We have a rental firm that wants six-axis robot arms for small factories: a few months loading a machine, then on to the next place. Plan on 500 a year. The people running them aren't robot people, so the arms will get knocked about. If someone drives one of the three main axes into the end of its travel at full speed with a load on, only something the firm's own mechanic can replace may be spoiled. The arm may be off for weeks between jobs and must still know its position when it comes back on. Whatever keeps that memory alive has to be changeable on site, without unbolting the arm or losing the position.

It carries 20 kg, with the load's centre 100 mm out from the tool flange. The wrist centre must get at least 1.6 m from the turning axis, and the arm must work anywhere round itself. I want 150 deg/s from the three main axes, 350 deg/s from the wrist axes, and a return to the same point within 0.1 mm. It runs two shifts among dust, chips and coolant spatter, and greasing mustn't mean taking joints apart. Keep it under 310 kg. The foot stands on a plinth 450 mm wide, with four M16 bolts on a 335 mm square. Tools bolt on to ISO 9409-1-40-4-M6, and customers want a 6 mm air line at the elbow for their grippers. Our existing cabinet feeds it with 200 V three-phase, about 2 kW on average.

We're machine builders, so nothing that needs its own dies or press tools, please. Assembly is a few fitters with benches and a hoist, not a line.

---

**What 20 kg does to each joint**

J1 is the turning axis, J2 the shoulder, J3 the elbow, and J4 to J6 the wrist.

1. **Worst holding loads.** The flange is 145 mm from the wrist centre, so J5 holds 20 × 9.81 × 0.245 = 48 N m, or about 51 with the nose's own weight. Outstretched, and with estimated link masses, J3 holds about 385 N m and J2 about 1,070 N m. These set the drives. Emergency stops set the structure.

**Getting past 1.6 m without a balancer**

2. **Link lengths.** The shoulder stands 150 mm ahead of J1, the lower arm is 760 mm long, and the wrist centre lies √(850² + 140²) = 861 mm from the elbow. Reach is 1,771 mm.

3. **Plain serial arm.** A parallel link would let the J3 motor and reducer (15.3 kg) sit at the shoulder. That saves 15.3 × 9.81 × 0.76 = 114 N m, about a tenth of J2's load. It also adds a rod and its bearings, and locks when the links come into line, well short of the 255° I want at the elbow. J2 holds the arm on its own, so a balancer is left out too.

4. **One-sided lower arm.** It sits beside the turret and elbow, which leaves the far side free for the J2 and J3 motors. It is a hollow A356-T6 casting with 9 mm walls. At J2's emergency peak of 3,300 N m, nominal bending stress at the waist stays below 30 MPa. Iron with the same walls would weigh over 2.5 times as much. The base is grey iron and the turret ductile iron, where mass matters less.

**Drives**

5. **Main axes: cycloidal reducers** with angular-contact main bearings, which carry the links directly. J4 to J6 have strain-wave reducers with crossed-roller bearings. Rated torque is motor torque × ratio × 0.8, rounded down:

| Axis | Motor, N m | Ratio | Rated, N m | Speed, deg/s |
|---|---|---|---|---|
| J1 | 8.3 | 119.4 | 790 | 150, capped in its drive |
| J2 | 9.55 | 156 | 1,190 | 175 |
| J3 | 4.0 | 129 | 410 | 187 |
| J4 | 1.27 | 75 | 75 | 400 |
| J5 | 1.27 | 80 | 81 | 400 |
| J6 | 0.64 | 50 | 25 | 600 |

6. **J1 is hollow.** A 24-tooth pinion drives a 78-tooth gear round the centre tube, so the harness rises on the axis and only twists. With a solid reducer it would have to wrap round the outside through 360°.

7. **Wrist motors in the fork.** Toothed belts drive J5 and J6. With both motors at the elbow, J3 would be relieved of only about 19 N m, at the price of nested shafts through J4 and more bevel gears. The J6 drive crosses J5 through mitre gears, so no cable crosses J5 or J6. Bending J5 turns that train, and the controller corrects for it.

**Stops that spoil a slug, not a casting**

8. **J1 needs a moving stop.** With a 34 mm dog and a fixed 20 mm stop at 182 mm radius, about 17° of the circle would be lost. The dog therefore pushes a slider 30 mm sideways before a buffer meets the base, which gives ±180°. The buffer is a 6063 cup that folds at an estimated 40 kN. The drive's own peak is 2,200 / 0.182 = 12 kN, which leaves it unharmed.

9. **J2 and J3 use soft 1050 slugs.** J2's are 22 × 36 mm at 186 mm radius: 3,300 / 0.186 = 18 kN from the drive, against an estimated 42 kN to yield. J3's are 15 × 26 mm and sit on a steel block that slides out backward.

**Cables from the foot to the fork**

10. **One harness, drawn in whole.** It has 0.7 m free length for J1, a 785 mm bow over J2 and a 680 mm loop round J3, with a grip or clamp at each end. The cables for J5 and J6 pass through the hollow J4 drive. The 6 mm air line ends in a block at the elbow.

11. **Position memory.** The encoders are absolute multi-turn. Battery and board sit on a gasketed hatch at the rear of the base, held by four M4. The board has two battery sockets, so that the new pack goes on before the old one comes off; with a single socket the encoders would lose their position in between. A diode behind each socket keeps one pack from charging the other.

**Grease and coolant**

12. J1, J2 and J3 have grease inlets and outlets. J2's outlet lies under the shoulder cap, which three screws hold. J4 and J5 are sealed for life; the mitre gears and J6 have plugs. O-rings lie under the three large motors, and a well in the base drains to the outside.

**How it is made at 500 a year**

- Links, lid and belt covers: sand castings, which need patterns but no dies. They ask for 1.2° draft and 3 mm machining stock on the main faces. The four aluminium links are heat-treated before machining.
- Shafts, hubs, cartridges and pulleys: turned. J1 gears: hobbed, case-hardened and ground in the bore.
- Stop blocks, J1 motor base and J4 motor bracket: milled.
- Plates, cable cover, shims and gaskets: laser-cut, some bent.
- Bought: motors with brakes, reducers, belts, mitre gears, bearings, seals, connectors, battery and its board.

**Order of assembly**

1. Fit the stop slider to the base. Build the J1 reducer into the turret, lower both onto the base and bolt from below.
2. Fit the centre tube, then the J1 and J2 drives.
3. Hoist on the lower arm. Build the elbow on the bench and bolt it on, then slide in its stop block.
4. Bolt the forearm to the J4 hub with a long key.
5. Put the wrist body into the fork, then the J5 reducer, the two bevel cartridges, J6 and the flange.
6. Fit the wrist motors and tension their belts by jack screw.
7. Draw in the harness, close grips, clamps and covers, grease, and set zero with 6 mm pins or a two-pin gauge.

**Check against the brief**

- 20 kg at 100 mm: met for holding by J2, 1,070 of 1,190 N m, J4, 51 of 75, and J5, 51 of 81. Not shown for J3, 385 of 410: its margin is thin and rests on estimated masses. If the first robot's weighed masses use it up, J3 needs a stronger motor.
- Reach 1.6 m: met, 1,771 mm. Work all round: met, ±180°.
- Main axes 150 deg/s: **missed by J1 and J2 with full load outstretched**. The controller keeps the load within 1 g, so J1 is held to √(9.81 / 2.014), about 126 deg/s, and J2 to about 131. J1 regains 150 with the load inside 1.43 m. J3 meets it when it moves alone. Holding 150 there means 1.4 g on the load and a J1 reducer with a larger bearing: does the buyer want to pay for that?
- Wrist 350 deg/s: met by each axis alone; combined moves may be slowed. The 1 g limit leaves J4 and J5 about 363 with full load.
- Return within 0.1 mm: to be tested.
- Under 310 kg: not shown. The specification is 268 kg and the estimated sum of the pieces 279 kg; harness and grease are still to be added, and the first robot weighed.
- Plinth 450 mm: met, the foot is 390 mm wide; the connector box overhangs at the back, 15 mm above floor level. Bolt pattern: met, four M16 on a 335 mm square. Tool flange: met, four M6 on a 40 mm circle, 50 mm spigot. Air line: met, 6 mm hose to the elbow.
- 200 V: met, all six motors are 200 V types. 2 kW average: to be tested.
- End-of-travel crash: **missed by estimate**. All three main axes have buffers, but J2's, at 42 kN, tilts J1's bearing by 42 × 0.186 = 7.8 kN m, where an emergency stop may reach 2 × 2.45 = 4.9. It must yield lower and crush further, still above the drive's 18 kN; its size is to be worked out, then tested. J1's buffer takes an estimated 1,350 J, the slider's friction included. At the 197 deg/s that J1 could reach, the loaded arm and the rotor would bring 1,290 J, plus 12 kN × 30 mm = 360 J if the motor keeps pushing: 300 J too much. Its drive is therefore capped at 150 deg/s, which leaves 1,290 × (150 / 197)² + 360 = about 1,110 J. Even so, 40 kN at 182 mm stops the outstretched load at about 67 m/s², and J4's bearing takes 20 × 67 × 0.91 = 1,220 N m of 1,160 allowed in an emergency, without the forearm's share. J1 too needs a softer, longer buffer; how hard that jolts dog and wrist is then to be tested. A pushing motor also adds 18 kN × 15 mm = 270 J to J2's estimated 930 J, and 13 kN × 10 mm = 130 J to J3's 280 J. Their slugs then crush deeper, and force and clearance at that depth are to be worked out before the test. The wrist axes have no buffers and rely on the controller.
- Position kept for weeks with the power off, and through a battery change on site: provided for, to be tested.
- Greasing without dismantling joints: met. No dies or press tools of its own: met.
- A few fitters, benches and a hoist: the order above needs no line, but 500 a year is about two arms a working day, and the hours for each are to be worked out.
- Two-shift life, dust and coolant: **missed by the cable bends**, the rest to be tested.

Weak spots:

- The 24 mm sheath wants an 84 mm bend radius. The bow over J2 may fall to 52–56 mm with the arm far back, and may then brush the connector box. The loop round J3 gets 71–77 mm. J2's backward range must end where the bow keeps 84 mm and clears the box, and J3 needs a longer loop, both to be worked out; some reach over the back is lost. Both need a flex test on the first robot.
- Planned moves tilt the J1 bearing by an estimated 2,410 N m of 2,450 allowed, and J4's by 540 of 580, so the controller works out both moments along the path, using the first robot's weighed masses, and slows any combined move that would pass them.

**Cables and buffers before the first hire**

The model that follows still has J2's full range and the short J3 loop. These two, and the hard buffers of J1 and J2, hold up release; the J1 bearing waits for the buyer.

design.py (build123d, millimetres) builds the pieces and their assembly, and ends with product, the parts list, where each made piece names the folder of its shop programs. Its other words: bodies: what moves as one, the first standing still; joins: how the copies of a body hold; joints: a tree, each at 0 in the pose drawn; stops: copies that meet at the end of a range; couples: gears, screws, belts and cables; followers: pushed along until they touch; cables: drawn only; order: each copy with the way it comes from, and how far; show: about six seconds of the product at work; stands: false if it is held, hung or bolted down; mounted: what a wall, door or bench holds; pushed: stays until it is moved on; in_place: wound, tied or threaded where it sits; yearly: how many are made in a year; spec: the ratings, loads, sizes and flows of such a product; drives: what moves each axis; tools: tool points with their payload; unit: two parts of one bought reducer or screw. Part 1 of 5:

FILE: design.py
"""Six-axis floor robot, 20 kg payload: three cycloidal main axes and a belt-driven strain-wave wrist."""
import math
from bisect import bisect
from functools import cache
from typing import NamedTuple

from build123d import *


def ring(circle, count, first=0.0, about=(0, 0)):
    """Points evenly spaced on a bolt circle."""
    turns = [math.radians(first + 360 * k / count) for k in range(count)]
    return tuple((about[0] + circle / 2 * math.cos(t), about[1] + circle / 2 * math.sin(t)) for t in turns)


def grid(us, vs):
    return tuple((u, v) for u in us for v in vs)


def polar(radius, angle):
    return radius * math.cos(math.radians(angle)), radius * math.sin(math.radians(angle))


def beside(radius, angle, side):
    """The point that lies so far to the left of a radial line."""
    return tuple(a + b for a, b in zip(polar(radius, angle), polar(side, angle + 90)))


# ---------------------------------------------------------------- axes
J2_X, J2_Z = 150, 475            # shoulder, from the J1 axis and the floor
ARM = 760                        # shoulder to elbow
LEAN = 31
RISE = 140                       # elbow to the forearm line
FORE = 850                       # elbow to the wrist centre
NOSE = 145                       # wrist centre to the tool face
J3_X, J3_Z = J2_X + polar(ARM, 90 + LEAN)[0], J2_Z + polar(ARM, 90 + LEAN)[1]
WRIST_X, WRIST_Z = J3_X + FORE, J3_Z + RISE
SHOULDER, CENTRE = ((J2_X, J2_Z),), ((0, 0),)
J2_RANGE, J3_RANGE = (-110, 155), (-80, 175)     # the controller's: forward of upright, and up from square to the lower arm
OVERRUN = 1                      # degrees from the end of a range to its buffer
ZERO_D = 6                       # two H7 holes across each joint line up at its zero, for a pin (J1, J2, J5) or a two-pin gauge (J3, J4, J6)

# ---------------------------------------------------------------- shop standards
DRAFT, STOCK = 1.2, 3            # sand castings: draft and machining stock
FIT, RUN, PRESS = 0.04, 0.1, 0.08    # on the diameter: play of a pilot, play of a running seat, interference
WIDE_FIT, LEAD_IN = 0.12, 0.5    # play of a wide pilot; chamfer on every seat
CORD, GLAND_DEEP, GLAND_WIDE = 2.5, 2, 3.3    # O-rings under flanges: squeezed 20%, the gland 74% full
CASE_CORD, CASE_GAP = 3, 2.4     # O-rings behind the reducers: squeezed 20%
SEAL_GRIP = 0.3                  # a shaft seal's rubber case is so much over its bore, its lip twice that under the shaft
PITCH = {3: 0.5, 4: 0.7, 5: 0.8, 6: 1, 8: 1.25, 10: 1.5, 12: 1.75, 16: 1.5}      # M16 is the fine thread of panel sockets
CLEAR = {3: 3.4, 4: 4.5, 5: 5.5, 6: 6.6, 8: 9, 10: 11, 12: 13.5}
HEAD = {3: 5.5, 4: 7, 5: 8.5, 6: 10, 8: 13, 10: 16, 12: 18}          # ISO 4762
END_SCREW, END_THREAD = {14: 4, 19: 6, 22: 8, 28: 8}, 15            # in the end of a motor's shaft
KEY = {14: (5, 2, 2.3), 19: (6, 2.5, 2.8), 22: (8, 3, 3.3), 28: (8, 3, 3.3)}    # DIN 6885 by shaft: width, height over the shaft, depth in the hub


class Motor(NamedTuple):
    """AC servo with brake and encoder: flange face at z = 0, shaft toward +z."""
    square: float
    flange: float
    pilot: float
    circle: float
    bolt: int
    shaft: int
    reach: float
    stator: float
    brake: float
    encoder: float


class Reducer(NamedTuple):
    """Reducer unit: the case flange bears at z = 0, the output face lies at z = out. stage: diameter and length of a spur stage that stands out behind the case."""
    flange: float
    thick: float
    pilot: float
    rear: float
    body: float
    carrier: float
    out: float
    input: float
    case_bolt: int
    case_points: tuple
    out_bolt: int
    out_points: tuple
    stage: tuple = ()


class Slug(NamedTuple):
    """A crush buffer of soft aluminium. One on each side of a stop lies tangent to the circle of that radius, spread degrees from the stop's middle."""
    d: float
    length: float
    radius: float
    spread: float

    def tip(self, r, middle, side, away=0):
        """The point r out from the axis on the face that the slug strikes; side is 1 or -1. A cast face stands further out by its draft, that far away toward its root."""
        return beside(r, middle + side * self.spread, side * (self.length / 2 - away * math.tan(math.radians(DRAFT))))

    def seat(self, r, middle, side, away=0):
        """The same on the face that carries the slug."""
        return self.tip(r, middle + 2 * side * self.spread, -side, away)


class Cartridge(NamedTuple):
    """The housing of a bevel shaft: the diameters of its pilot, shoulder and outer end, and its screws."""
    pilot: float
    d: float
    end: float
    screws: tuple

    @property
    def ring(self):
        return self.pilot - 2 * GLAND_DEEP


# Motors have the usual flanges and shafts of their frame sizes
# Reducers have the outside diameter, length and mass of their class (J2 238 x 104, J3 189 x 74), and are ordered with these hole patterns
SPIGOT_HIGH = 6                  # of the three main motors
J1_MOTOR = Motor(130, 12, 110, 145, 8, 22, 58, 118, 44, 30)
J2_MOTOR = Motor(150, 16, 130, 165, 10, 28, 58, 126, 45, 24)
J3_MOTOR = Motor(110, 12, 95, 130, 8, 19, 50, 116, 44, 24)
J4_MOTOR = Motor(60, 6, 50, 70, 5, 14, 30, 68, 34, 20)
J5_MOTOR = J4_MOTOR._replace(bolt=4)
J6_MOTOR = J5_MOTOR._replace(stator=52)
WRIST_SHAFT = J5_MOTOR.shaft
ELBOW_BOLTS = tuple(polar(r, group + k * step) for group in (0, 120, 240)
                    for r, step, ks in ((60, 15, (-2.5, -1.5, -0.5, 0.5, 1.5, 2.5)), (45, 24, (-1, 0, 1))) for k in ks)
J1_UNIT = Reducer(250, 22, 200, 10, 200, 176, 70, 72, 10, ring(226, 10), 12, ring(132, 8, 22.5))
J2_UNIT = Reducer(238, 22, 202, 32, 202, 179, 54, 44, 10, ring(220, 12, 15), 12, ring(128, 10), (136, 18))
J3_UNIT = Reducer(189, 18, 160, 20, 160, 140, 54, 32, 8, ring(175, 12, 15), 6, ELBOW_BOLTS)
J4_UNIT = Reducer(142, 15, 118, 10, 120, 110, 50, 48, 5, ring(132, 8, 22.5), 5, ring(98, 8, 22.5))
J5_UNIT = Reducer(107, 10, 86, 30, 0, 66, 36, 20, 5, ring(96, 10, 18), 8, ring(42, 8, 22.5))    # output and pilot on one side
J6_UNIT = Reducer(92, 7, 72, 20, 0, 70, 19, 26, 4, ring(83, 8, 22.5), 4, ring(61, 8, 22.5))

# ---------------------------------------------------------------- base
PLATE_HALF, PLATE_T, LOBE_AT, LOBE_R = 185, 26, 146, 49
FLOOR_HOLES, FLOOR_DOWELS = grid((-167.5, 167.5), (-167.5, 167.5)), ((135, 170), (135, -170))    # M16 on a 335 square
FLOOR_SEAT, FOOT_FROM, FOOT_HIGH = 34, 112, 4                  # seats for ISO 7089 M16 washers; the plate stands on its four corners
DRUM = ((166.5, 140), (158.5, 168), (150.5, 202))      # radius and top of each step
RIB_T, RIB_FOOT, RIB_HEAD, RIB_TOP = 25, 203, 187, 133
BOX_BACK, BOX_FRONT, BOX_HALF, BOX_BOTTOM, BOX_TOP, BOX_NECK = -326, -180, 116, 15, 168, 136
BOX_PLUG = ((-203, 137),)
BASE_WALL, DECK_UNDER, DECK_TOP, WELL_R = 9, 118, 139, 139
WINDOW_HALF, WINDOW_LOW, WINDOW_HIGH = 92, 40, 144             # behind the connector plate
PLATE_SCREWS, PANEL_T = grid((-101, 101), (31, 92, 153)), 5
BOTTOM_D, BOTTOM_DEEP, BOTTOM_T, BOTTOM_SCREWS = 346, 7, 2, ring(330, 4, 45)
SOCKETS, SOCKET_SIZE, SOCKET_SCREWS = ((72, 92), (6, 92)), (43, 93, 27), grid((-16, 16), (-41.5, 41.5))    # bulkhead housing size 10 B
SOCKET_CUTOUT, SOCKET_LEVERS = (35, 60), 57
# Battery and board sit on the inside of a hatch in the connector plate, and come out with it on their lead
DOOR_AT, DOOR_SIZE, DOOR_T, DOOR_WAY, DOOR_SCREWS = (-60, 107), (72, 94, 5), 3, (60, 68, 3), grid((-28, 28), (-40.5, 40.5))
BOARD_AT, BOARD_SIZE, BOARD_HOLES, BOARD_LIFT = (10, 0), (36, 60), grid((-14, 14), (-25, 25)), 10
BOARD_PLUGS, BOARD_SOCKET = ((8, 14), (-8, -14), (8, 2)), (7.5, 5.7, 7)                             # battery in, encoders out, the next battery in; size of a battery socket
BATTERY_AT, BATTERY_SIZE, BATTERY_TAB, BATTERY_SCREWS = (-19, 0), (18, 51, 19), 3, ((0, -29.5), (0, 29.5))
AIR_INLET, GREASE_OUTLET, EARTH, BASE_EARTH, LUG_T = (-40, 50), (-61, 50), (-81, 50), (-66, 0), 1
BASE_CLAMP_D, ARM_CLAMP_D, J4_CLAMP_D = 25, 23, 13             # lined clamps, 5% under the bundles of 26.4, 24 and 13.7 that they grip
SHEATH_D, GRIP_SIZE, THROAT_D = 24, (32, 20), 28               # the sheath over J2 and J3, the split grommet that grips it
HOLDER_AT, HOLDER_T, HOLDER_L, HOLDER_HALF, HOLDER_HIGH = (39, 46), 3, 117, 15, 50    # harness bracket on the connector plate
HOLDER_SCREWS, HOLDER_CLAMP = ((0, 22), (0, 40)), (12, 0)
CLAMP_T, CLAMP_W, CLAMP_TAB = 2, 12, 12
CARRIER_RING, J1_GREASE_WAY = 108, polar(49.5, 225)            # O-ring under the J1 carrier, and the grease outlet inside it
DECK_CLAMPS, CLAMP_HOLE = ring(250, 4, 45), 8.5                # for the fixture's screws, plugged afterwards
WELL_DRAINS, WELL_DRAIN_Z = (67.5, 112.5), 145.5               # bearings of the holes that drain the reducer's well to the outside
CELL_STOPS, CELL_STOP_Z = range(60, 136, 15), 154              # bearings of the M12 holes; a cell's own stop block takes two, carries a J1 buffer and narrows J1's range
TUBE_D, TUBE_BORE, TUBE_TOP, TUBE_SCREWS = 55, 49, 250, ring(74, 3, 90)
J1_ZERO = (polar(144.5, 135),)
# The harness through J1: each line's diameter, its place in the centre tube, and its place in the clamped bundle
LINES = {"J1 power": (9, (-5, -14), (3.3, -8)), "J1 signal": (6, (-16, -6), (-4.1, -9.3)), "J2 power": (10, (-3, 15), (-0.9, 8.1)), "J2 signal": (6, (-14, 7), (1.9, -0.7)),
         "power trunk": (12, (12, -7), (-7.1, -0.9)), "signal trunk": (9, (13, 7), (7.7, 4)), "air": (6, (1, 1), (9.5, -3.7))}
HARNESS_TOP, HARNESS_SQUEEZE = 270, 1.8
# J1's end stop: the dog pushes a slider across the box until one of the slider's two buffers meets an ear of the base, 1 degree past 180 either way.
# The buffer, an aluminium cup, then folds at 40 kN over 30 mm; with the slider's friction that takes 1350 J, where the loaded arm, the rotor and a motor that keeps pushing bring 1110 at 150 deg/s. It is renewed afterwards
CUP_AT, CUP_D, CUP_WALL, CUP_L = (-214, 179), 30, 2.5, 48      # its axis in x and z
SLIDER_TRAVEL, SLIDER_TIP, SLIDER_HALF, SLIDER_BAR = 30, -162, 10, (-254, -236, 35)      # bar: from, to, half length
STOP_BLOCK, STOP_TOP, STOP_FLOOR, STOP_GROOVE, STOP_UNDER = (-267, -181, 112), 198, 159, 144, 128      # block: from, to, half width
STOP_EAR = SLIDER_HALF + CUP_L + SLIDER_TRAVEL
STOP_COVER_T, STOP_COVER_FRONT, STOP_COVER_SCREWS = 4, -200, grid((-222,), (-100, 100))

# ---------------------------------------------------------------- turret
TURRET_Z, TURRET_TOP, TURRET_R, TURRET_PART = 205, 261, 160, -28     # underside, deck, deck radius, parting plane (y)
J1_OUT = TURRET_Z - J1_UNIT.out
RING_R, RING_FACE = 143, -112
J2_SEAT, J2_MOTOR_Y = -100, -34
BLOCK_SIDE, BLOCK_NOSE, BLOCK_FAR, BLOCK_TOP = -105, 213, 96, 334
J1_MODULE, J1_TEETH = 2, (24, 78)
J1_PINION_Y = J1_MODULE * sum(J1_TEETH) / 2
J1_GEAR_Z, GEAR_FACE, CHAMBER_D, CHAMBER_TOP, J1_MOTOR_SEAT = 222, 14, 166, 238, 255
J1_MOTOR_Z = J1_GEAR_Z + J1_MOTOR.reach                        # the motor stands on a base, so that its shaft ends level with the gear
BLOCK_CORE = [(152, -70, 6), (182, -70, 6), (196, -52, 20), (199, -28, 60), (195, 32, 40), (168, 82, 6), (152, 82, 6)]
BLOCK_CORE_TOP, DOG_BRIDGE = 316, (32, 250)                    # the bridge that carries the dog: half width, top
J1_GEAR_SCREWS, PINION_WAY = ring(80, 6), 56
TRAY_BACK, TRAY_SIDE = -232, -96
GUARD_T, GUARD_SCREWS = 4, ((-214, 219), (-214, 245))
HORN_AT = (-157, 308)
DOG_AT, DOG_SIZE, DOG_OUT = (182, 0), (28, 34, 5.5), 32
DOG_SUNK = 24                                                  # a pocket of the turret takes the blow, one M12 holds the dog in it
GUARD_CLAMP_SIZE, GUARD_CLAMP_SCREWS = (46, 34, 10), ((-13, 0), (13, 0))
# J2's end stops: a lug that is cast on the lower arm carries two slugs, which land with their whole face on the turret, below J2 and behind it.
# A slug bears the drive's 18 kN unharmed, yields at 42 kN, and takes the 930 J of the loaded arm, its weight and the rotor in 15 mm. It is renewed afterwards
J2_SLUG, J2_SLUG_Z, SLUG_PIN, GLUE_GAP = Slug(22, 36, 186, 13), 102, (6, 6), 0.3      # pin: diameter of its hole, length
PAD_LEAD, PAD_RADII, PAD_END = 4, (163, 209), 86               # the lug: degrees ahead of the arm, its radii from J2, its free face
PAD_FILLET, PAD_BEAM = 5, (84, 220, 30)                        # the round at its root; the beam behind it, which runs into both side walls: width, length, height
J2_LUG_SIDE, J2_NOTCH = -116, -82
PAD_FRONT, PAD_BACK = 90 - PAD_LEAD - J2_RANGE[1] - OVERRUN, 90 - PAD_LEAD - J2_RANGE[0] + OVERRUN      # the lug's bearing on each stop
J2_ZERO_R, J2_ZERO_ANGLE = 130, 45                             # behind the upright arm
KNUCKLE_X, KNUCKLE_Y, KNUCKLE_Z, KNUCKLE_R, BRACKET_END = 100, -257, 248, 32, -215
SPIGOT_D, SPIGOT_L, DIMPLE_AT, DIMPLE_DEEP = 36, 20, 10, 1.2    # the set screw stands in a dimple of the spigot
PIPE_D, PIPE_WALL, PIPE_LEAN, PIPE_START, PIPE_END, PIPE_SEAT = 45, 2.5, 18.5, 10, 208, 44
PIPE_COLLAR = (50, 34, 46)                                     # diameter, from, to
BELL_D, BELL_R, BELL_OUT, BELL_IN = 54, 12, 16, 26             # the bell mouth in the pipe's upper end
BELL_PLAY, BELL_DIMPLE = 0.3, (5.1, 2)                         # it slips into the tube, where a set screw stands in its dimple: diameter, depth
BELL_SCREW, BELL_SCREW_AT = (5, 5), ((0, PIPE_END - 10),)      # thread and length; in the back of the pipe
J1_PLUGS, J2_PLUGS, J3_PLUGS = ((-32, -68), (-58, -48)), ring(180, 2, 70, SHOULDER[0]), ring(134, 2)    # grease inlets and vents
PLUG_SEAT, J1_VENT = 2, (-66, 20)                              # spot faces under the J1 plugs
TURRET_CLAMP = (102, 122)                                      # for a screw of the fixture

# ---------------------------------------------------------------- lower arm: x along it, z outward from the forearm's plane
ARM_PART, HUB_INNER, ARM_ROUND = 178, 121, 36
ARM_ROWS = ((0, 117, 127, 215), (110, 103, 122, 218), (230, 88, 117, 210), (330, 83, 112, 202), (430, 80, 115, 204),
            (540, 79, 140, 226), (630, 79, 161, 244), (700, 82, 164, 236), (760, 86, 164, 209))    # x, half width, inner and outer face
ARM_WALL, ARM_HOLLOW = 9, (150, 600)
HUB_R, HUB_TOP, RIM_R, RIM_TOP, DISH_R = 138, 199, 124, 219, 112
CAP_SEAT, CAP_D, CAP_T, CAP_BOSS = 187, 216, 4, 86
CAP_SCREWS = ring(196, 3)
ARM_CLAMPS = ring(60, 8, 0)                                    # for the fixture's screws
J2_OUT, J2_WEB = J2_UNIT.out - J2_SEAT, 172
J2_WASHER = (13, 24, 2.5)                                      # ISO 7089, 300 HV
J3_WASHER, ROOT_WASHER, SEAL_WASHER = (6.4, 12, 1.6), (6.4, 11, 1.6), (8.7, 14, 1)    # ISO 7089, ISO 7092 and a bonded seal
TOP_R, TOP_FACE, TOP_SINK = 101, 214, 192
ARM_WINDOW = (260, 76, 44)                                     # core print opening: x, length, width
STANDOFF_AT, STANDOFF_SEAT, STANDOFF_D, STANDOFF_BORE = (531, 26), 226, 66, 31
STANDOFF_BOSS = 104                                            # inside the arm; it keeps a full wall round the stand-off's spot face
ARM_WAY, SLEEVE_D, SLEEVE_FLANGE, SLEEVE_END = 41, 37, (42, 3), 133    # cable way across the arm and its lining
POST_SEAT, EARTH_SEAT, POST_D, STUD_IN = 210, 206, 18, 10
POST_SCREW = ((-80, ARM_CLAMP_D / 2 + CLAMP_TAB),)             # from the stand-off; the post's clamp holds the harness in line with the stand-off's slot
STRIP_Z, STRIP_T, STRIP_SKEW, STRIP_HALF, STRIP_LEG = 293, 4, -2.6, 44, 26
STRIP_HEAD, STRIP_WAIST, STRIP_FOOT, STRIP_FLARE = 60, -382, -532, 54    # from the stand-off
STANDOFF_SCREWS = ring(53, 4, 45)
CLIP_SCREWS = ((44, 2), (-238, 8), (-496, -16))
CLIP_T, CLIP_W, CLIP_H, CLIP_FOOT, CLIP_SPAN = 2, 22, 14, 14, 26
ARM_EARTH, COVER_EARTH = (-150, 36), (-70, -13)                # earth screws, from the stand-off: under the cover (x, y), and in its rear leg (x, z)
J3_POCKET, J3_RING, J3_OUTLET_ANGLE, J3_OUTLET_Z = 66, 72, 60, 176    # J3's grease leaves through the output and the back of the hub
HUB_GROOVE, HUB_FLAT, HUB_POCKET = (75, 92, 167), 67, 190      # the elbow hub is cored out: the groove's radii and floor, its inner radius beside the rib, the pocket's floor
# J3's end stops: a steel block, keyed in a notch at the back of the elbow's collar, carries two slugs, which meet the ends of a rib that is cast on the arm's hub.
# A slug bears the drive's 13 kN unharmed, yields at 19 kN, and takes the 280 J of the loaded forearm and the rotor in 10 mm. The block slides out backward to renew it
J3_SLUG, J3_SLUG_Y, J3_RIB = Slug(15, 26, 89.5, 17), -109, (81.5, 97.5, 100)      # rib: radii and free face
J3_STOP_BAR, J3_STOP_SEAT, J3_STOP_T, J3_STOP_SCREWS = (104, 128, 43), -100, 18, grid((116,), (-30, 30))      # bar: from, to, half length
J3_STOP_PAD, COLLAR_BORE = (131, 63), 198                      # pad: its back and half height

# ---------------------------------------------------------------- elbow housing: origin on J3, x along the forearm
ELBOW_HALF, NECK_HALF, ELBOW_BACK, ELBOW_STEP, ELBOW_LOW, ELBOW_TOP = 86, 76, -46, 105, 72, 222
COLLAR = ((111, 98), (106, 117))                               # radius and end of each step
BARREL_R, BARREL_START, BARREL_END, MOUTH_R, MOUTH_END = 86, 187, 250, 83, 262
LID_BACK, LID_FRONT, LID_HALF, LID_TOP, LID_PAD, LID_WALL = -26, 190, 69, 279, (22, 120, 46, 284), 5
LID_BOSSES = grid((158,), (-57, 57))
LID_SCREWS, LID_EAR = ((141, -76), (141, 76), (-38, 0)), 10
ELBOW_BOSS = ((146, 66),)
J3_SEAT, J3_MOTOR_Y, ELBOW_WALL = -72, -22, 7
J3_OUT = J3_UNIT.out - J3_SEAT
J4_SEAT, J4_BORE, J4_SEAL, J4_SEAL_SEAT = 176, 144, (120, 150, 12), 236
BELT_PITCH, BELT_W, BELT_LINE = 5, 9, 0.57                     # HTD 5M; the pitch line lies so far outside the pulley
J4_TEETH, J4_BELT, J4_PULLEY_X, J4_PULLEY_W, J4_MOTOR_X = (32, 48), 340, 144, 14, 122
J4_CENTRES, BELT_SHIM = 68.8, 1                                # shims under the bracket's ears tension the belt
J4_MOTOR_Z = RISE + J4_CENTRES
J4_PULLEY_SCREWS, J4_PULLEY_BORE, J4_HOLLOW = ring(54, 4, 45), 42, 36
J4_BRACKET_T, J4_BRACKET_EAR, J4_BRACKET_HALF = 12, 14, 55
J4_BRACKET_SCREWS = grid((J4_MOTOR_X + J4_BRACKET_T / 2,), (-47, 47))
HATCH = (-22, 161, 39)                                         # under the lid: from, to, half width
JUNCTION_AT, JUNCTION_SEAT, JUNCTION_SIZE, JUNCTION_T, JUNCTION_WAY = (50, 160), 84, 68, 4, 46
JUNCTION_SCREWS, JUNCTION_SOCKETS, ELBOW_CLAMP_AT = grid((-28, 28), (-28, 28)), grid((-13, 13), (-13, 13)), (4, 150)
PLUG_D, PLUG_L, PLUG_BACK = 18, 52, 12                         # no plug at the harness's upper end is wider, so each passes knuckle and sleeve
LOOP_CLAMP_AT, J4_CLAMP_AT, J4_CLAMP_Z = (-120, 30), (-6, 10), 123      # screws of the clamps on the far face of the stop's pad (x, z) and on the housing's floor (x, y)
LOOP_LEAN = 30                                                 # the harness passes the first of these so far forward of upright
J3_ZERO_Y, J3_ZERO_Z, J4_ZERO_X = -86, 176, 226
BARREL_LUG, BARREL_LUG_SCREWS = (214, 246, 14, RISE + BARREL_R + 12), grid((222, 238), (0,))      # lug: from, to, half width, top
OUTLET_AT, OUTLET_SIZE, OUTLET_PORT, OUTLET_SCREWS = (50, 208), (30, 24, 14), (-5, 7), grid((-9, 9), (7,))    # user air
GUARD_TUBE_SCREWS = ring(48, 3, 90)
J4_OUT, HUB_FRONT = J4_SEAT + J4_UNIT.out, 264

# ---------------------------------------------------------------- forearm and wrist: origin at the wrist centre
ROOT = HUB_FRONT - FORE
ROOT_R, ROOT_T, ROOT_PILOT, ROOT_SCREWS, SCALLOP_D = 72, 12, 84, ring(128, 12, 15), 36
TUBE_ROWS = ((ROOT + 15, 58), (-500, 56), (-438, 50), (-376, 46.5), (-280, 46))      # x, radius
TUBE_RIB = ((ROOT + 6, 69), (-370, 43))                        # the crest of the rib on each side of the tube: x and y of its ends
FORK_BACK, FORK_HALF, FORK_R, FORK_GAP, CROTCH = -290, 90, 59, 55, -88
FORK_PAD = (-240, -151, 45, 68)                                # from, to, half width, top
CHEEK_PAD = (-4, 16, 58, 72, 62)                               # on the far cheek: from and to in x and y, top
BEND = 140                                                     # J5, each way
FORK_WALL, BAY_R, BAY_FLOOR, BAY_WALL = 6, 47, 70, 8
COVER_SCREWS = grid((-250, -166, -82, 0), (-53, 53))
FAR_COVER_SCREWS = tuple((min(x, -28), z) for x, z in COVER_SCREWS)      # the front pair stands behind the J5 reducer
GASKET_SHEET, GASKET_T = 1.2, 1                                # as cut, and as squeezed
COVER_RIM, COVER_TOP, COVER_R, COVER_WALL = 95, 106.5, 47, 4
PULLEY_TEETH, BELT_LENGTHS = 24, (475, 615)
J5_MOTOR_X, J6_MOTOR_X = (-(length - PULLEY_TEETH * BELT_PITCH) / 2 for length in BELT_LENGTHS)
FORK_CLAMPS = ((J6_MOTOR_X, -20), (J6_MOTOR_X, 20))            # holes in the far bay's floor for the boring fixture
PULLEY_AT, PULLEY_HUB, PULLEY_L = 77, 9, 23
MOTOR_PLATE_T, MOTOR_PLATE_SCREWS = 4, grid((-20, 20), (-39, 39))
JACK_PIN = 50                                                  # from the motor's axis
J5_SEAT = 66
BODY_R, BODY_HALF, SNOUT_R, SNOUT_START, SNOUT_END = 48, 52, 57, 77, 107
NOSE_RING_D, NOSE_RING_END, FLANGE_D = 107, 122, 104
BEVEL_BEARING, SUPPORT_BEARING = (15, 28, 7), (75, 95, 10)     # 6902 and 6815
SHIM_T, CARTRIDGE_IN = 1, 32
CROSS_CARTRIDGE = Cartridge(57, 80, SUPPORT_BEARING[0], ring(66, 4, 45))      # J5's output screws go in through its bore
NOSE_CARTRIDGE = Cartridge(44, 70, 65, ring(54, 4, 45))
BEVEL_SEAL, CARTRIDGE_GROOVE, J6_CORD = (18, 30, 7), 44, 1.5    # shaft seal; the place of the O-ring's groove; O-ring under the J6 case
J6_PORT_X, J5_ZERO_X, J6_ZERO = 83, 53.5, (115, 131)
MITRE_MODULE, MITRE_TEETH, MITRE_BACK, MITRE_BORE, MITRE_PIN = 1.5, 20, 28, 10, 23
TOOL_SPIGOT, TOOL_RECESS, TOOL_FIT, TOOL_HOLES, TOOL_PIN = 50, 25, 6, ring(40, 4, 45), ((0, 20),)    # ISO 9409-1-40-4-M6


# ================================================================ sketches and features
def plane(side, level=0.0):
    """The sketch plane at that coordinate, square to the axis of side. Its axes are (x, y), (x, z) or (y, z)."""
    return {"Z": Plane.XY.offset(level), "Y": Plane.XZ.offset(-level), "X": Plane.YZ.offset(level)}[side[1]]


def way(side):
    return Vector(*[float(side[0] + "1") * (axis == side[1]) for axis in "XYZ"])


def spot(side, level, point):
    return plane(side, level).from_local_coords(tuple(point))


def outline(points, side="+Z", level=0.0):
    """A closed sketch through corners (u, v) or (u, v, radius)."""
    corners = []
    for before, here, after in zip(points[-1:] + points[:-1], points, points[1:] + points[:1]):
        p = Vector(*here[:2])
        a, b = (Vector(*before[:2]) - p).normalized(), (Vector(*after[:2]) - p).normalized()
        radius, half = here[2] if len(here) > 2 else 0, math.radians(a.get_angle(b)) / 2
        run = radius / math.tan(half)
        corners.append((p + a * run, p + (a + b).normalized() * (radius / math.sin(half) - radius), p + b * run) if radius else (p, p, p))
    edges = []
    for (start, middle, end), following in zip(corners, corners[1:] + corners[:1]):
        if (end - start).length > 1e-6:
            edges.append(Edge.make_three_point_arc(start, middle, end))
        if (following[0] - end).length > 1e-6:
            edges.append(Edge.make_line(end, following[0]))
    return plane(side, level) * Face(Wire(edges))


def box(u0, u1, v0, v1, radius=0):
    return [(u0, v0, radius), (u1, v0, radius), (u1, v1, radius), (u0, v1, radius)]


def oblong(width, height, radius=0, at=(0, 0)):
    return box(at[0] - width / 2, at[0] + width / 2, at[1] - height / 2, at[1] + height / 2, radius)


def both_sides(points):
    """An outline that is symmetric about its first axis, from one half."""
    return points + [(p[0], -p[1], *p[2:]) for p in reversed(points) if p[1]]


def prism(points, side, start, end, draft=0.0):
    """An outline extruded from one coordinate to another; it narrows by draft on its way."""
    face, run = outline(points, side, start), way("+" + side[1]) * (end - start)
    if not draft:
        return Solid.extrude(face, run)
    return Solid.extrude_taper(face if face.normal_at().dot(run) > 0 else -face, run, draft)


def drafted(points, side, parting, *ends, draft=DRAFT):
    """An outline that runs from the parting plane to one side or both, narrowing by the draft."""
    halves = [prism(points, side, parting, end, draft) for end in ends if end != parting]
    return halves[0].fuse(*halves[1:]) if halves[1:] else halves[0]


def peg(diameter, side, start, end, at=(0, 0), draft=0.0):
    """A cylinder from one coordinate to another; it narrows by draft on its way."""
    foot = Plane(spot(side, start, at), z_dir=way("+" + side[1]) * (end - start))
    radius, length = diameter / 2, abs(end - start)
    if not draft:
        return Solid.make_cylinder(radius, length, foot)
    return Solid.make_cone(radius, radius - length * math.tan(math.radians(draft)), length, foot)


def spun(points, side="+Z", at=(0, 0)):
    """A section of (radius, coordinate) corners revolved about that axis."""
    solid = Solid.revolve(outline(points, "+Y"), 360, Axis.Z)
    return Plane(spot(side, 0, at), x_dir=(0, 1, 0) if side[1] == "X" else (1, 0, 0), z_dir=way("+" + side[1])) * solid


def stepped(start, *steps, edge=LEAD_IN, bore=False):
    """The (radius, z) line of a shaft or bore from steps (diameter, end); its outside corners are chamfered."""
    line, sign, free = [], -1 if bore else 1, 1e6 if bore else 0
    for k, (d, end) in enumerate(steps):
        before, after = steps[k - 1][0] if k else free, steps[k + 1][0] if k + 1 < len(steps) else free
        r = d / 2
        line += [(r - sign * edge, start), (r, start + edge)] if edge and sign * (d - before) > 3 * edge else [(r, start)]
        line += [(r, end - edge), (r - sign * edge, end)] if edge and sign * (d - after) > 3 * edge else [(r, end)]
        start = end
    return line


def bell(d, end, radius):
    """The (radius, z) line with which a bore opens into its end face in a quarter circle."""
    return [(d / 2, end, radius), (d / 2 + radius, end)]


class Turned(NamedTuple):
    """The outside and the bore of a round piece, both as (radius, z) with z rising."""
    outside: list
    bore: list = []

    def section(self):
        return outline(self.outside + (self.bore[::-1] or [(0, self.outside[-1][1]), (0, self.outside[0][1])]), "+Y")


class Cut(NamedTuple):
    """A machined feature, entered from side at level. kind: face and slot (size: width, height, radius),
    seat, fit (a finished seat with a lead-in), lead-in, drill, ream, tap, sink (size: diameter). turn: degrees about z, for a hole that lies aslant; point: the drill's angle."""
    name: str
    kind: str
    side: str
    level: float
    depth: float
    size: object
    points: tuple = CENTRE
    turn: float = 0
    point: float = 140

    def tools(self):
        if self.kind in ("face", "slot"):
            floor = self.level - self.depth * sum(way(self.side))
            return [prism(oblong(*self.size, at=p), self.side, self.level, floor) for p in self.points]
        r, deep = self.size / 2, -self.depth
        tip = 1 / math.tan(math.radians(self.point / 2))
        if self.kind == "tap":
            core, drilled = r - PITCH[self.size] / 2, deep - 3 * PITCH[self.size]
            line = [(r, 0), (r, deep), (core, deep), (core, drilled), (0, drilled - core * tip)]
        elif self.kind == "ream":
            line = [(r, 0), (r, deep), (r - 0.1, deep), (r - 0.1, deep - 1), (0, deep - 1 - (r - 0.1) * tip)]
        else:
            line = {"seat": [(r, 0), (r, deep), (0, deep)], "drill": [(r, 0), (r, deep), (0, deep - r * tip)], "sink": [(r, 0), (0, -r)],
                    "fit": [(r + LEAD_IN, 0), (r, -LEAD_IN), (r, deep), (0, deep)], "lead-in": [(r + LEAD_IN, 0), (r - LEAD_IN, -2 * LEAD_IN), (0, -2 * LEAD_IN)]}[self.kind]
        tool = spun([(0, 0)] + line)
        return [place * tool for place in self.places()]

    def places(self):
        return [Rot(0, 0, self.turn) * Plane(spot(self.side, self.level, p), z_dir=way(self.side)).location for p in self.points]


def machine(cuts):
    """Takes the machined features out of the piece that is being built."""
    add([tool for cut in cuts for tool in cut.tools()], mode=Mode.SUBTRACT)


def gland(name, side, level, d, points=CENTRE, cord=CORD):
    """The step for an O-ring round a spigot of that diameter."""
    return Cut(name, "seat", side, level, GLAND_DEEP * cord / CORD, round(d + 2 * GLAND_WIDE * cord / CORD, 1), points)


def port(name, side, level, wall, thread, points, turn=0):
    """A grease way through a wall, tapped at its mouth for a plug."""
    return [Cut(name + " way", "drill", side, level, wall, thread - PITCH[thread], points, turn), Cut(name + " plug", "tap", side, level, 1.5 * thread + 2, thread, points, turn)]


def zero_hole(axis, side, level, depth, points):
    return Cut(axis + " zero hole", "ream", side, level, depth, ZERO_D, points)


def moved(points, by):
    return tuple((u + by[0], v + by[1]) for u, v in points)


def keyway(shaft, start, end):
    width, _, depth = KEY[shaft]
    return prism(box(0, shaft / 2 + depth, -width / 2, width / 2), "+Z", start, end)


def half_tooth(module, teeth, radius, backlash):
    """Half the angle that an involute tooth of 20 degrees takes at that radius."""
    base = module * teeth / 2 * math.cos(math.radians(20))
    roll = math.acos(base / max(radius, base))
    return (math.pi / 2 - backlash / module) / teeth + math.tan(math.radians(20)) - math.radians(20) - math.tan(roll) + roll


def gear_outline(module, teeth, level, backlash=0.1):
    """An involute spur gear with a tooth on +x."""
    tip, root = module * (teeth / 2 + 1), module * (teeth / 2 - 1.25)
    foot = max(root + 0.2, module * teeth / 2 * math.cos(math.radians(20)))
    radii = [root, foot, (foot + tip) / 2, tip]
    point = lambda r, turn: Vector(r * math.cos(turn), r * math.sin(turn), level)
    edges, step = [], 2 * math.pi / teeth
    for k in range(teeth):
        up, down = ([point(r, k * step + sign * half_tooth(module, teeth, r, backlash)) for r in radii] for sign in (-1, 1))
        following = point(root, (k + 1) * step - half_tooth(module, teeth, root, backlash))
        edges += [Edge.make_line(*up[:2]), Edge.make_three_point_arc(*up[1:]), Edge.make_three_point_arc(up[-1], point(tip, k * step), down[-1]),
                  Edge.make_three_point_arc(*down[:0:-1]), Edge.make_line(down[1], down[0]), Edge.make_three_point_arc(down[0], point(root, (k + 0.5) * step), following)]
    return Face(Wire(edges))


def pulley_d(teeth):
    return teeth * BELT_PITCH / math.pi - 2 * BELT_LINE


def pulley_groove(teeth):
    """The corners (u, v, radius) of an HTD 5M groove on +x: 2.2 deep, a root of R1.6, flanks that open by 6 degrees, tips of R0.48."""
    r, deep, root, tip, lean, land = pulley_d(teeth) / 2, 2.2, 1.6, 0.48, math.radians(6), math.pi / teeth
    low = root * math.tan(math.pi / 4 - lean / 2) + 0.02
    flank = (r - (r - deep) * math.cos(land) - low * math.sin(land)) / math.cos(land - lean)
    half = [(r - deep, low, root), (r - deep + flank * math.cos(lean), low + flank * math.sin(lean), tip)]
    return [(u, -v, radius) for u, v, radius in half[::-1]] + half


def pulley_teeth(teeth, start, end):
    corners = [(*beside(u, 360 * k / teeth, v), radius) for k in range(teeth) for u, v, radius in pulley_groove(teeth)]
    return prism(corners, "+Z", start, end)


def arm_section(x, half, inner, outer, wall):
    """A rounded box across the lower arm, widest at the parting and drafted to both sides."""
    corner = lambda z: (half - wall - math.tan(math.radians(2)) * abs(z - ARM_PART), z - math.copysign(wall, z - ARM_PART), max(ARM_ROUND * math.tanh(abs(z - ARM_PART) / ARM_ROUND) - 2 - wall, 5))
    side = [corner(inner), *[(half, ARM_PART)] * (not wall), corner(outer)]
    return outline(side + [(-p[0], *p[1:]) for p in reversed(side)], "+X", x).outer_wire()


def between(rows, x):
    """The row at x, on a smooth curve through the given rows."""
    k = min(max(bisect([row[0] for row in rows], x) - 1, 0), len(rows) - 2)
    slope = lambda i, n: (rows[min(i + 1, len(rows) - 1)][n] - rows[max(i - 1, 0)][n]) / (rows[min(i + 1, len(rows) - 1)][0] - rows[max(i - 1, 0)][0])
    h = rows[k + 1][0] - rows[k][0]
    t = (x - rows[k][0]) / h
    return [(1 + 2 * t) * (1 - t) ** 2 * rows[k][n] + t * (1 - t) ** 2 * h * slope(k, n) + t * t * (3 - 2 * t) * rows[k + 1][n] + t * t * (t - 1) * h * slope(k + 1, n)
            for n in range(1, len(rows[0]))]


def arm_loft(start, end, wall=0):
    count = round((end - start) / 70)
    places = [start + (end - start) * k / count for k in range(count + 1)]
    return Solid.make_loft([arm_section(x, *between(ARM_ROWS, x), wall) for x in places])


def soften(edges_of, radius, solid):
    """The solid with the chosen edges rounded."""
    return solid.fillet(radius, edges_of(solid.edges()))


def rims(axis):
    """Chooses the edges at both ends of an axis."""
    return lambda edges: edges.group_by(axis)[0] + edges.group_by(axis)[-1]


def rim(axis, end):
    """Chooses the edges at the low (0) or high (-1) end of an axis."""
    return lambda edges: edges.group_by(axis)[end]


# ================================================================ base
@cache
def base_skin():
    lobe = LOBE_AT + LOBE_R
    side = [(lobe, -lobe, LOBE_R), (lobe, -LOBE_AT + 22, 80), (PLATE_HALF, -LOBE_AT + 76, 120), (PLATE_HALF, LOBE_AT - 76, 120), (lobe, LOBE_AT - 22, 80)]
    plate = [(u * c - v * s, u * s + v * c, r) for c, s in ((1, 0), (0, 1), (-1, 0), (0, -1)) for u, v, r in side]
    (r1, z1), (r2, z2), (r3, z3) = DRUM
    with BuildPart() as skin:
        add(prism(plate, "+Z", BOX_BOTTOM, -STOCK, DRAFT))
        add(soften(rim(Axis.Z, -1), 4, prism(plate, "+Z", BOX_BOTTOM, PLATE_T, DRAFT)))
        add(spun([(0, 20), (r1 + 6, 20), (r1 + 6, PLATE_T), (r1, PLATE_T, 5), (r1 - 2.5, z1, 2), (r2, z1, 2), (r2 - 0.7, z2, 2), (r3, z2, 3), (r3 - 0.8, z3 + STOCK), (0, z3 + STOCK)]))
        rib = Solid.make_loft([outline(box(r1 - 12, reach, -half, half, 5), "+Z", z).outer_wire()
                               for z, reach, half in ((PLATE_T - 2, RIB_FOOT, RIB_T / 2 + 1), (RIB_TOP, RIB_HEAD, RIB_T / 2 - 1.5))], ruled=True)
        add([rib.rotate(Axis.Z, 45 + 90 * k) for k in range(4)])
        add(soften(rim(Axis.Z, -1), 3, prism(box(BOX_BACK - STOCK - 2.8, BOX_FRONT + 3, -BOX_HALF, BOX_HALF, 8), "+Z", BOX_BOTTOM, BOX_TOP, DRAFT)))
        back, front, half = STOP_BLOCK
        add(prism(box(back, front, -half, half, 6), "+Z", BOX_TOP - 3, STOP_TOP + STOCK, DRAFT)
            - prism(box(SLIDER_BAR[0] + STOCK, front + 20, STOCK - STOP_EAR, STOP_EAR - STOCK, 10), "+Z", STOP_TOP + STOCK + 1, BOX_TOP - 4, DRAFT))
        add([prism(oblong(*size), "+Z", -STOCK - 1, FOOT_HIGH, 20) for size in ((440, 2 * FOOT_FROM + 5), (2 * FOOT_FROM + 5, 440))], mode=Mode.SUBTRACT)
        add(prism(box(BOX_FRONT - 20, -90, -BOX_HALF, BOX_HALF), "+Z", BOX_BOTTOM, BOX_NECK, DRAFT))
        add(spun([(0, DECK_TOP + STOCK - 1), (WELL_R - 2, DECK_TOP + STOCK - 1, 6), (WELL_R + 0.5, z3 + 10), (0, z3 + 10)]), mode=Mode.SUBTRACT)
    return skin.part


@cache
def base_room():
    """The hollow under the deck and in the connector box."""
    inner, half = DRUM[0][0] - BASE_WALL - 1, BOX_HALF - BASE_WALL
    with BuildPart() as room:
        add(spun([(0, -STOCK - 1), (inner, -STOCK - 1), (inner - 2.5, DECK_UNDER - 2, 10), (0, DECK_UNDER - 2)]))
        add(soften(rims(Axis.Z), 5, prism(box(BOX_BACK + 14, BOX_FRONT - BASE_WALL, -half, half, 8), "+Z", BOX_BOTTOM + BASE_WALL, BOX_TOP - BASE_WALL, DRAFT)))
        add(prism(box(-half + 3, half - 3, BOX_BOTTOM + BASE_WALL + 1, BOX_NECK - BASE_WALL, 5), "+X", BOX_FRONT - 30, -166))
        add(prism(box(-80, 80, BOX_BOTTOM + BASE_WALL + 2, DECK_UNDER - 14, 12), "+X", BOX_FRONT, -100))
        add(prism(box(-WINDOW_HALF, WINDOW_HALF, WINDOW_LOW, WINDOW_HIGH, 8), "+X", BOX_BACK - 10, BOX_BACK + 20))
        add(prism(box(STOP_BLOCK[0], BOX_FRONT - 2, -half - 4, half + 4), "+Z", BOX_TOP, STOP_UNDER, 2), mode=Mode.SUBTRACT)
    return room.part


BASE_CUTS = [
    Cut("Clamping holes", "drill", "+Z", DECK_TOP + STOCK, DECK_TOP + STOCK - DECK_UNDER + 4, CLAMP_HOLE, DECK_CLAMPS),
    Cut("Deck plugs", "tap", "+Z", DECK_TOP + STOCK, 16, 10, DECK_CLAMPS),
    *(Cut("Well drains", "drill", "+X", DRUM[1][0], 26, 8, ((0, WELL_DRAIN_Z),), turn) for turn in WELL_DRAINS),
    *(Cut("Cell stop screws", "tap", "+X", DRUM[1][0], 25, 12, ((0, CELL_STOP_Z),), turn) for turn in CELL_STOPS),
    Cut("Sole", "face", "-Z", -STOCK, STOCK, (400, 400)),
    Cut("Bottom plate rebate", "seat", "-Z", 0, BOTTOM_DEEP, BOTTOM_D),
    Cut("Deck underside", "seat", "-Z", DECK_UNDER - 3, 3, 160),
    Cut("Bottom plate screws", "tap", "-Z", BOTTOM_DEEP, 10, 5, BOTTOM_SCREWS),
    Cut("Centre tube screws", "tap", "-Z", DECK_UNDER, 9, 5, TUBE_SCREWS),
    gland("Centre tube gland", "-Z", DECK_UNDER, TUBE_D),
    Cut("Earth screw", "tap", "-Z", DECK_UNDER, 9, 5, (BASE_EARTH,)),
    *port("J1 grease", "-Z", DECK_UNDER, J1_OUT - DECK_UNDER, 6, (J1_GREASE_WAY,)),
    Cut("Floor dowels", "ream", "-Z", 0, 16, 12, FLOOR_DOWELS),
    Cut("Rim", "face", "+Z", DRUM[2][1] + STOCK, STOCK, (310, 310)),
    zero_hole("J1", "+Z", DRUM[2][1], 10, J1_ZERO),
    Cut("Stop cover seat", "slot", "+Z", STOP_TOP + STOCK, STOCK, (STOP_BLOCK[1] - STOP_BLOCK[0] + 8, 2 * STOP_BLOCK[2] + 8, 11), ((sum(STOP_BLOCK[:2]) / 2, 0),)),
    Cut("Buffer pocket", "slot", "+Z", STOP_TOP, STOP_TOP - STOP_FLOOR, (SLIDER_TIP - SLIDER_BAR[0], 2 * STOP_EAR, 8.5), (((SLIDER_TIP + SLIDER_BAR[0]) / 2, 0),)),
    Cut("Slider groove", "slot", "+Z", STOP_TOP, STOP_TOP - STOP_GROOVE, (SLIDER_BAR[1] - SLIDER_BAR[0], 2 * STOP_BLOCK[2] - 18, 8.5), ((sum(SLIDER_BAR[:2]) / 2, 0),)),
    Cut("Stop cover screws", "tap", "+Z", STOP_TOP, 12, 4, STOP_COVER_SCREWS),
    Cut("Deck", "seat", "+Z", DECK_TOP + STOCK, STOCK, 230),
    Cut("J1 carrier pilot", "fit", "+Z", DECK_TOP, DECK_TOP - J1_OUT, J1_UNIT.carrier),
    Cut("Carrier gland", "seat", "+Z", J1_OUT, GLAND_DEEP, CARRIER_RING + 2 * CORD),
    Cut("Centre tube bore", "fit", "+Z", J1_OUT - GLAND_DEEP, J1_OUT - GLAND_DEEP - DECK_UNDER, TUBE_D),
    Cut("J1 carrier screws", "drill", "+Z", J1_OUT, 20, CLEAR[12], J1_UNIT.out_points),
    Cut("Floor bolt seats", "seat", "+Z", PLATE_T + 1, 3, FLOOR_SEAT, FLOOR_HOLES),
    Cut("Floor bolts", "drill", "-Z", 0, PLATE_T + 1, 18, FLOOR_HOLES),
    Cut("Connector face", "face", "-X", BOX_BACK - 7, 7, (2 * BOX_HALF + 6, 170), ((0, 92),)),
    Cut("Connector plate screws", "tap", "-X", BOX_BACK, 9, 5, PLATE_SCREWS),
    Cut("Vent", "tap", "-Y", -BOX_HALF, 16, 10, BOX_PLUG),
]


def make_base():
    with BuildPart() as base:
        add(base_skin())
        add(base_room(), mode=Mode.SUBTRACT)
        machine(BASE_CUTS)
    return base.part

# ================================================================ turret
def turret_prism(points, near, far):
    """An outline in x and z that runs from the parting plane to both sides, with draft."""
    return drafted(points, "+Y", TURRET_PART, near, far)


@cache
def turret_skin():
    under, part = TURRET_Z - STOCK - 2.8, TURRET_PART
    r = TURRET_R
    deck = [(BLOCK_NOSE, part), (BLOCK_NOSE - 5, 35, 150), (176, BLOCK_FAR, 12), (128, BLOCK_FAR + 6, 20), (76, r + 14, 14), (-76, r + 14, 14), (-r + 2, 70, 120), (-r - 3, part),
            (-r + 2, -72, 80), (-66, -r, 120), (66, -r, 120), (122, BLOCK_SIDE - 2, 10), (172, BLOCK_SIDE, 6), (BLOCK_NOSE - 4, -58, 70)]
    with BuildPart() as skin:
        # deck and front block: the side view, cut to the plan
        add(turret_prism([(-r - 20, under), (BLOCK_NOSE + 20, under), (BLOCK_NOSE + 20, BLOCK_TOP), (140, BLOCK_TOP), (140, TURRET_TOP, 8), (-r - 20, TURRET_TOP)], -r - 5, r + 20))
        add(prism(deck, "+Z", under - 5, BLOCK_TOP + 5), mode=Mode.INTERSECT)
        facet = Plane((184, BLOCK_SIDE + 14, BLOCK_TOP - 22), z_dir=(0.6, -0.55, 0.6))
        add(Solid.make_cylinder(70, 60, facet), mode=Mode.SUBTRACT)
        add(turret_prism(box(165, 176, under + 8, TURRET_TOP - 5, 4), BLOCK_SIDE - 10, part))
        # column, shoulder ring and lifting lug
        add(turret_prism([(24, TURRET_TOP - 10), (160, TURRET_TOP - 10), (160, BLOCK_TOP - 12), (205, BLOCK_TOP - 12), (222, 372), (44, 420)], BLOCK_SIDE + 3, part))
        add(spun([(0, part), (RING_R, part), (RING_R - 1.8, RING_FACE, 3), (0, RING_FACE)], "+Y", SHOULDER[0]))
        add(turret_prism([(158, 600), (202, 600), (200, 650, 16), (160, 650, 16)], -74, part))
        add(turret_prism([(150, 590), (212, 590), (210, 618, 6), (150, 623, 4)], -80, part))
        # apron round the front of the J2 motor
        apron = spun([(RING_R - 14, part), (RING_R, part), (RING_R - 2.6, 90), (RING_R - 11, 90)], "+Y", SHOULDER[0])
        apron += turret_prism([(J2_X - 5, BLOCK_TOP - 14), (204, BLOCK_TOP - 14), (228, 364), (J2_X - 5, 343)], part, 90)
        add(apron & prism([(part - 1, 548), (6, 482), (50, 416, 60), (84, 322), (part - 1, 322)], "+X", J2_X + 5, J2_X + RING_R + 5))
        add(turret_prism(box(148, 188, 252, 302, 5), part, 137))
        # cable bracket, rear tray and lifting horn
        bracket = oblong(56, 51, 4, (KNUCKLE_X, KNUCKLE_Z - 1))
        bracket[2] = (*bracket[2][:2], 16)      # this edge stays clear of the lower arm when that has crushed its front buffer
        add(turret_prism(bracket, BRACKET_END - STOCK, part))
        add(turret_prism([(TRAY_BACK - 2, under + 2), (-130, under + 2), (-130, 222), (-196, 222, 6), (-196, 259, 4), (TRAY_BACK - 2, 259, 4)], TRAY_SIDE - STOCK, 6))
        add(turret_prism(box(HORN_AT[0] - 11, HORN_AT[0] + 22, 215, HORN_AT[1]), -46, -12))
        add(spun([(0, -104), (21, -104), (30, -92, 4), (32, part), (20, -8, 10), (18, 70, 5), (0, 70)], "+Y", HORN_AT))
        # J2's stops: a rib and a notch in the front block, and a buttress behind the column
        face = lambda y, middle, side, *radii: moved([J2_SLUG.tip(r, middle, side, J2_SLUG_Z + y) for r in radii], SHOULDER[0])
        add(turret_prism(box(J2_X - 20, J2_X + 12, TURRET_TOP - 8, J2_Z - RING_R + 6, 3), J2_LUG_SIDE, part) - peg(2 * RING_R - 8, "+Y", J2_LUG_SIDE, RING_FACE + 1, SHOULDER[0]))
        inner, outer = face(J2_NOTCH, PAD_FRONT, -1, RING_R - 20, PAD_RADII[1] + 6)
        notch = prism([inner, (*outer, 5), (BLOCK_NOSE + 30, outer[1]), (BLOCK_NOSE + 30, inner[1] + 20)], "+Y", J2_NOTCH, J2_LUG_SIDE - 4, -DRAFT)
        add(notch - peg(2 * RING_R + 6, "+Y", J2_NOTCH + 1, J2_LUG_SIDE - 5, SHOULDER[0], DRAFT), mode=Mode.SUBTRACT)
        inner, outer = face(part, PAD_BACK, 1, RING_R - 12, PAD_RADII[1])
        add(turret_prism([inner, (*outer, 4), (outer[0] + 8, outer[1] - 14, 20), (30, 300), (48, 300), (48, 384)], J2_LUG_SIDE, part))
        # cable way through the column and along the bracket; recess for the J2 reducer in the shoulder ring
        way_out = [(KNUCKLE_X + 7, KNUCKLE_Z + 25, 5), (KNUCKLE_X + 8, 316, 12), (56, 320, 12), (52, KNUCKLE_Z + 25, 8)]
        add(prism(way_out, "+Y", BLOCK_SIDE - 15, part + 0.01, DRAFT), mode=Mode.SUBTRACT)
        add(prism(box(KNUCKLE_X - 13, KNUCKLE_X + 13, KNUCKLE_Z - 14, 290, 11), "+Y", BRACKET_END - 10, -122, DRAFT), mode=Mode.SUBTRACT)
        stage = J2_UNIT.stage[0] / 2 + STOCK
        add(spun([(0, RING_FACE - 1), (J2_UNIT.pilot / 2 - STOCK, RING_FACE - 1), (J2_UNIT.pilot / 2 - STOCK - 1.5, -70, 6), (stage + 1, -68, 3), (stage, -46, 3),
                  (61.5, -46), (61, part + 0.01), (0, part + 0.01)], "+Y", SHOULDER[0]), mode=Mode.SUBTRACT)
    return skin.part


@cache
def turret_room():
    """The J1 gear chamber as cast."""
    return spun([(0, TURRET_Z - 10), (CHAMBER_D / 2 - STOCK, TURRET_Z - 10), (CHAMBER_D / 2 - STOCK - 1, CHAMBER_TOP - STOCK, 5), (0, CHAMBER_TOP - STOCK)])


@cache
def block_room():
    """The hollow of the front block, open below on both sides of the dog's bridge."""
    hollow = soften(rim(Axis.Z, -1), 4, prism(BLOCK_CORE, "+Z", TURRET_Z - 10, BLOCK_CORE_TOP))
    return hollow - prism(box(-DOG_BRIDGE[0], DOG_BRIDGE[0], TURRET_Z - 30, DOG_BRIDGE[1], 6), "+X", J2_X - 10, BLOCK_NOSE)


J1_MOTOR_AT = (0, J1_PINION_Y)
J2_ZERO = moved((polar(J2_ZERO_R, 90 + J2_ZERO_ANGLE),), SHOULDER[0])
TURRET_CUTS = [
    Cut("Underside", "face", "-Z", TURRET_Z - 6, 6, (470, 370), ((-10, 5),)),
    Cut("J1 case pilot", "fit", "-Z", TURRET_Z, J1_UNIT.rear + CASE_GAP, J1_UNIT.pilot),
    Cut("Gear chamber", "seat", "-Z", TURRET_Z + J1_UNIT.rear + CASE_GAP, CHAMBER_TOP - TURRET_Z - J1_UNIT.rear - CASE_GAP, CHAMBER_D),
    Cut("Centre seal seat", "fit", "-Z", CHAMBER_TOP, 8, 72),
    Cut("Centre bore", "seat", "-Z", CHAMBER_TOP + 8, TURRET_TOP - CHAMBER_TOP - 5, TUBE_D + 3),
    Cut("J1 case screws", "tap", "-Z", TURRET_Z, 22, 10, J1_UNIT.case_points),
    Cut("Dog pocket", "slot", "-Z", TURRET_Z, DOG_SUNK, DOG_SIZE, (DOG_AT,)),
    Cut("Dog screw", "tap", "-Z", TURRET_Z + DOG_SUNK, 25, 12, (DOG_AT,)),
    zero_hole("J1", "-Z", TURRET_Z, 22, J1_ZERO),
    Cut("J1 zero pin way", "drill", "+Z", TURRET_TOP, TURRET_TOP - TURRET_Z - 20, 10, J1_ZERO),
    Cut("J1 motor seat", "slot", "+Z", TURRET_TOP + 1, TURRET_TOP + 1 - J1_MOTOR_SEAT, (140, 140, 11), (J1_MOTOR_AT,)),
    gland("J1 motor gland", "+Z", J1_MOTOR_SEAT, J1_MOTOR.pilot, (J1_MOTOR_AT,)),
    Cut("J1 motor pilot", "fit", "+Z", J1_MOTOR_SEAT - GLAND_DEEP, SPIGOT_HIGH + 1 - GLAND_DEEP, J1_MOTOR.pilot, (J1_MOTOR_AT,)),
    Cut("Pinion pocket", "seat", "+Z", J1_MOTOR_SEAT - SPIGOT_HIGH - 1, J1_MOTOR_SEAT - SPIGOT_HIGH - J1_GEAR_Z + 0.5, PINION_WAY, (J1_MOTOR_AT,)),
    Cut("J1 motor screws", "tap", "+Z", J1_MOTOR_SEAT, 10, 8, ring(J1_MOTOR.circle, 4, 45, J1_MOTOR_AT)),      # blind: two of them stand over the grease
    Cut("J1 grease plugs", "tap", "-Z", CHAMBER_TOP, TURRET_TOP - CHAMBER_TOP + 4, 10, (*J1_PLUGS, J1_VENT)),
    Cut("J1 plug seats", "seat", "+Z", TURRET_TOP, PLUG_SEAT, 18, J1_PLUGS),
    Cut("Clamping hole", "drill", "-Z", TURRET_Z, TURRET_TOP - TURRET_Z + 3, CLAMP_HOLE, (TURRET_CLAMP,)),
    Cut("J2 case seat", "seat", "-Y", RING_FACE, J2_SEAT - RING_FACE, J2_UNIT.flange + 2, SHOULDER),
    Cut("J2 case pilot", "fit", "-Y", J2_SEAT, J2_UNIT.rear + CASE_GAP, J2_UNIT.pilot, SHOULDER),
    Cut("J2 case screws", "tap", "-Y", J2_SEAT, 22, 10, moved(J2_UNIT.case_points, SHOULDER[0])),
    Cut("Bracket end", "face", "-Y", BRACKET_END - STOCK, STOCK, (60, 56), ((KNUCKLE_X, KNUCKLE_Z),)),
    Cut("Knuckle socket", "fit", "-Y", BRACKET_END, SPIGOT_L + 1, SPIGOT_D, ((KNUCKLE_X, KNUCKLE_Z),)),
    Cut("Guard seat", "slot", "-Y", TRAY_SIDE - STOCK, STOCK, (76, 84, 11), ((-216, 232),)),
    Cut("Guard screws", "tap", "-Y", TRAY_SIDE, 14, 6, GUARD_SCREWS),
    Cut("Lifting eye", "drill", "-Y", -74, 48, 10, ((180, 634),)),
    zero_hole("J2", "-Y", RING_FACE, 22, J2_ZERO),
    Cut("J2 zero pin way", "drill", "+Y", TURRET_PART, TURRET_PART - RING_FACE - 20, 10, J2_ZERO),
    Cut("J2 motor seat", "seat", "+Y", TURRET_PART, TURRET_PART - J2_MOTOR_Y, 214, SHOULDER),
    gland("J2 motor gland", "+Y", J2_MOTOR_Y, J2_MOTOR.pilot, SHOULDER),
    Cut("J2 motor pilot", "fit", "+Y", J2_MOTOR_Y - GLAND_DEEP, SPIGOT_HIGH + 1 - GLAND_DEEP, J2_MOTOR.pilot, SHOULDER),
    Cut("J2 motor screws", "tap", "+Y", J2_MOTOR_Y, 19, 10, ring(J2_MOTOR.circle, 4, 45, SHOULDER[0])),
    Cut("J2 grease ways", "drill", "+Y", J2_MOTOR_Y, 34, 6.75, J2_PLUGS),
    Cut("J2 grease plugs", "tap", "+Y", J2_MOTOR_Y, 12, 8, J2_PLUGS),
    Cut("Knuckle set screw", "tap", "+X", KNUCKLE_X + 25, 11, 6, ((BRACKET_END + DIMPLE_AT, KNUCKLE_Z),)),
]


def make_turret():
    with BuildPart() as turret:
        add(turret_skin())
        add([turret_room(), block_room()], mode=Mode.SUBTRACT)
        machine(TURRET_CUTS)
    return turret.part


# ================================================================ lower arm
STRIP_ON_ARM = Pos(*STANDOFF_AT, STRIP_Z) * Rot(0, 0, STRIP_SKEW)


def on_arm(points):
    """Points of the cable cover, in the lower arm's coordinates."""
    return tuple(tuple((STRIP_ON_ARM * Pos(*p)).position)[:2] for p in points)


def stop_lug():
    """The lug that carries J2's slugs."""
    root = HUB_INNER + 6
    corners = [(*J2_SLUG.seat(r, -PAD_LEAD, side, root - J2_SLUG_Z), 5) for side in (1, -1) for r in PAD_RADII[::side]]
    return soften(rim(Axis.Z, 0), 2, prism(corners, "+Z", root, PAD_END, DRAFT))


def slug_holes(slug, middle, z):
    """The holes for the pins of a pair of slugs."""
    return [Cut("Buffer pins", "drill", "+X", -slug.length / 2, SLUG_PIN[1] + 1, SLUG_PIN[0], ((-side * slug.radius, z),), middle + side * (slug.spread + 90), 118) for side in (1, -1)]


def stop_sector(draft=DRAFT):
    """The sector of the elbow hub that J3's slugs leave free over its whole range."""
    low, high = 90 + J3_RANGE[0] - OVERRUN, 90 + J3_RANGE[1] + OVERRUN
    root = HUB_GROOVE[2] + 3
    corners = [J3_SLUG.tip(r, middle, side, root + J3_SLUG_Y) for middle, side in ((high, 1), (low, -1)) for r in (60, 130)[::side]]
    return prism(list(moved(corners, (ARM, 0))), "+Z", root, J3_RIB[2] - 1, draft)


POST_AT, EARTH_AT = on_arm(POST_SCREW), on_arm((ARM_EARTH,))
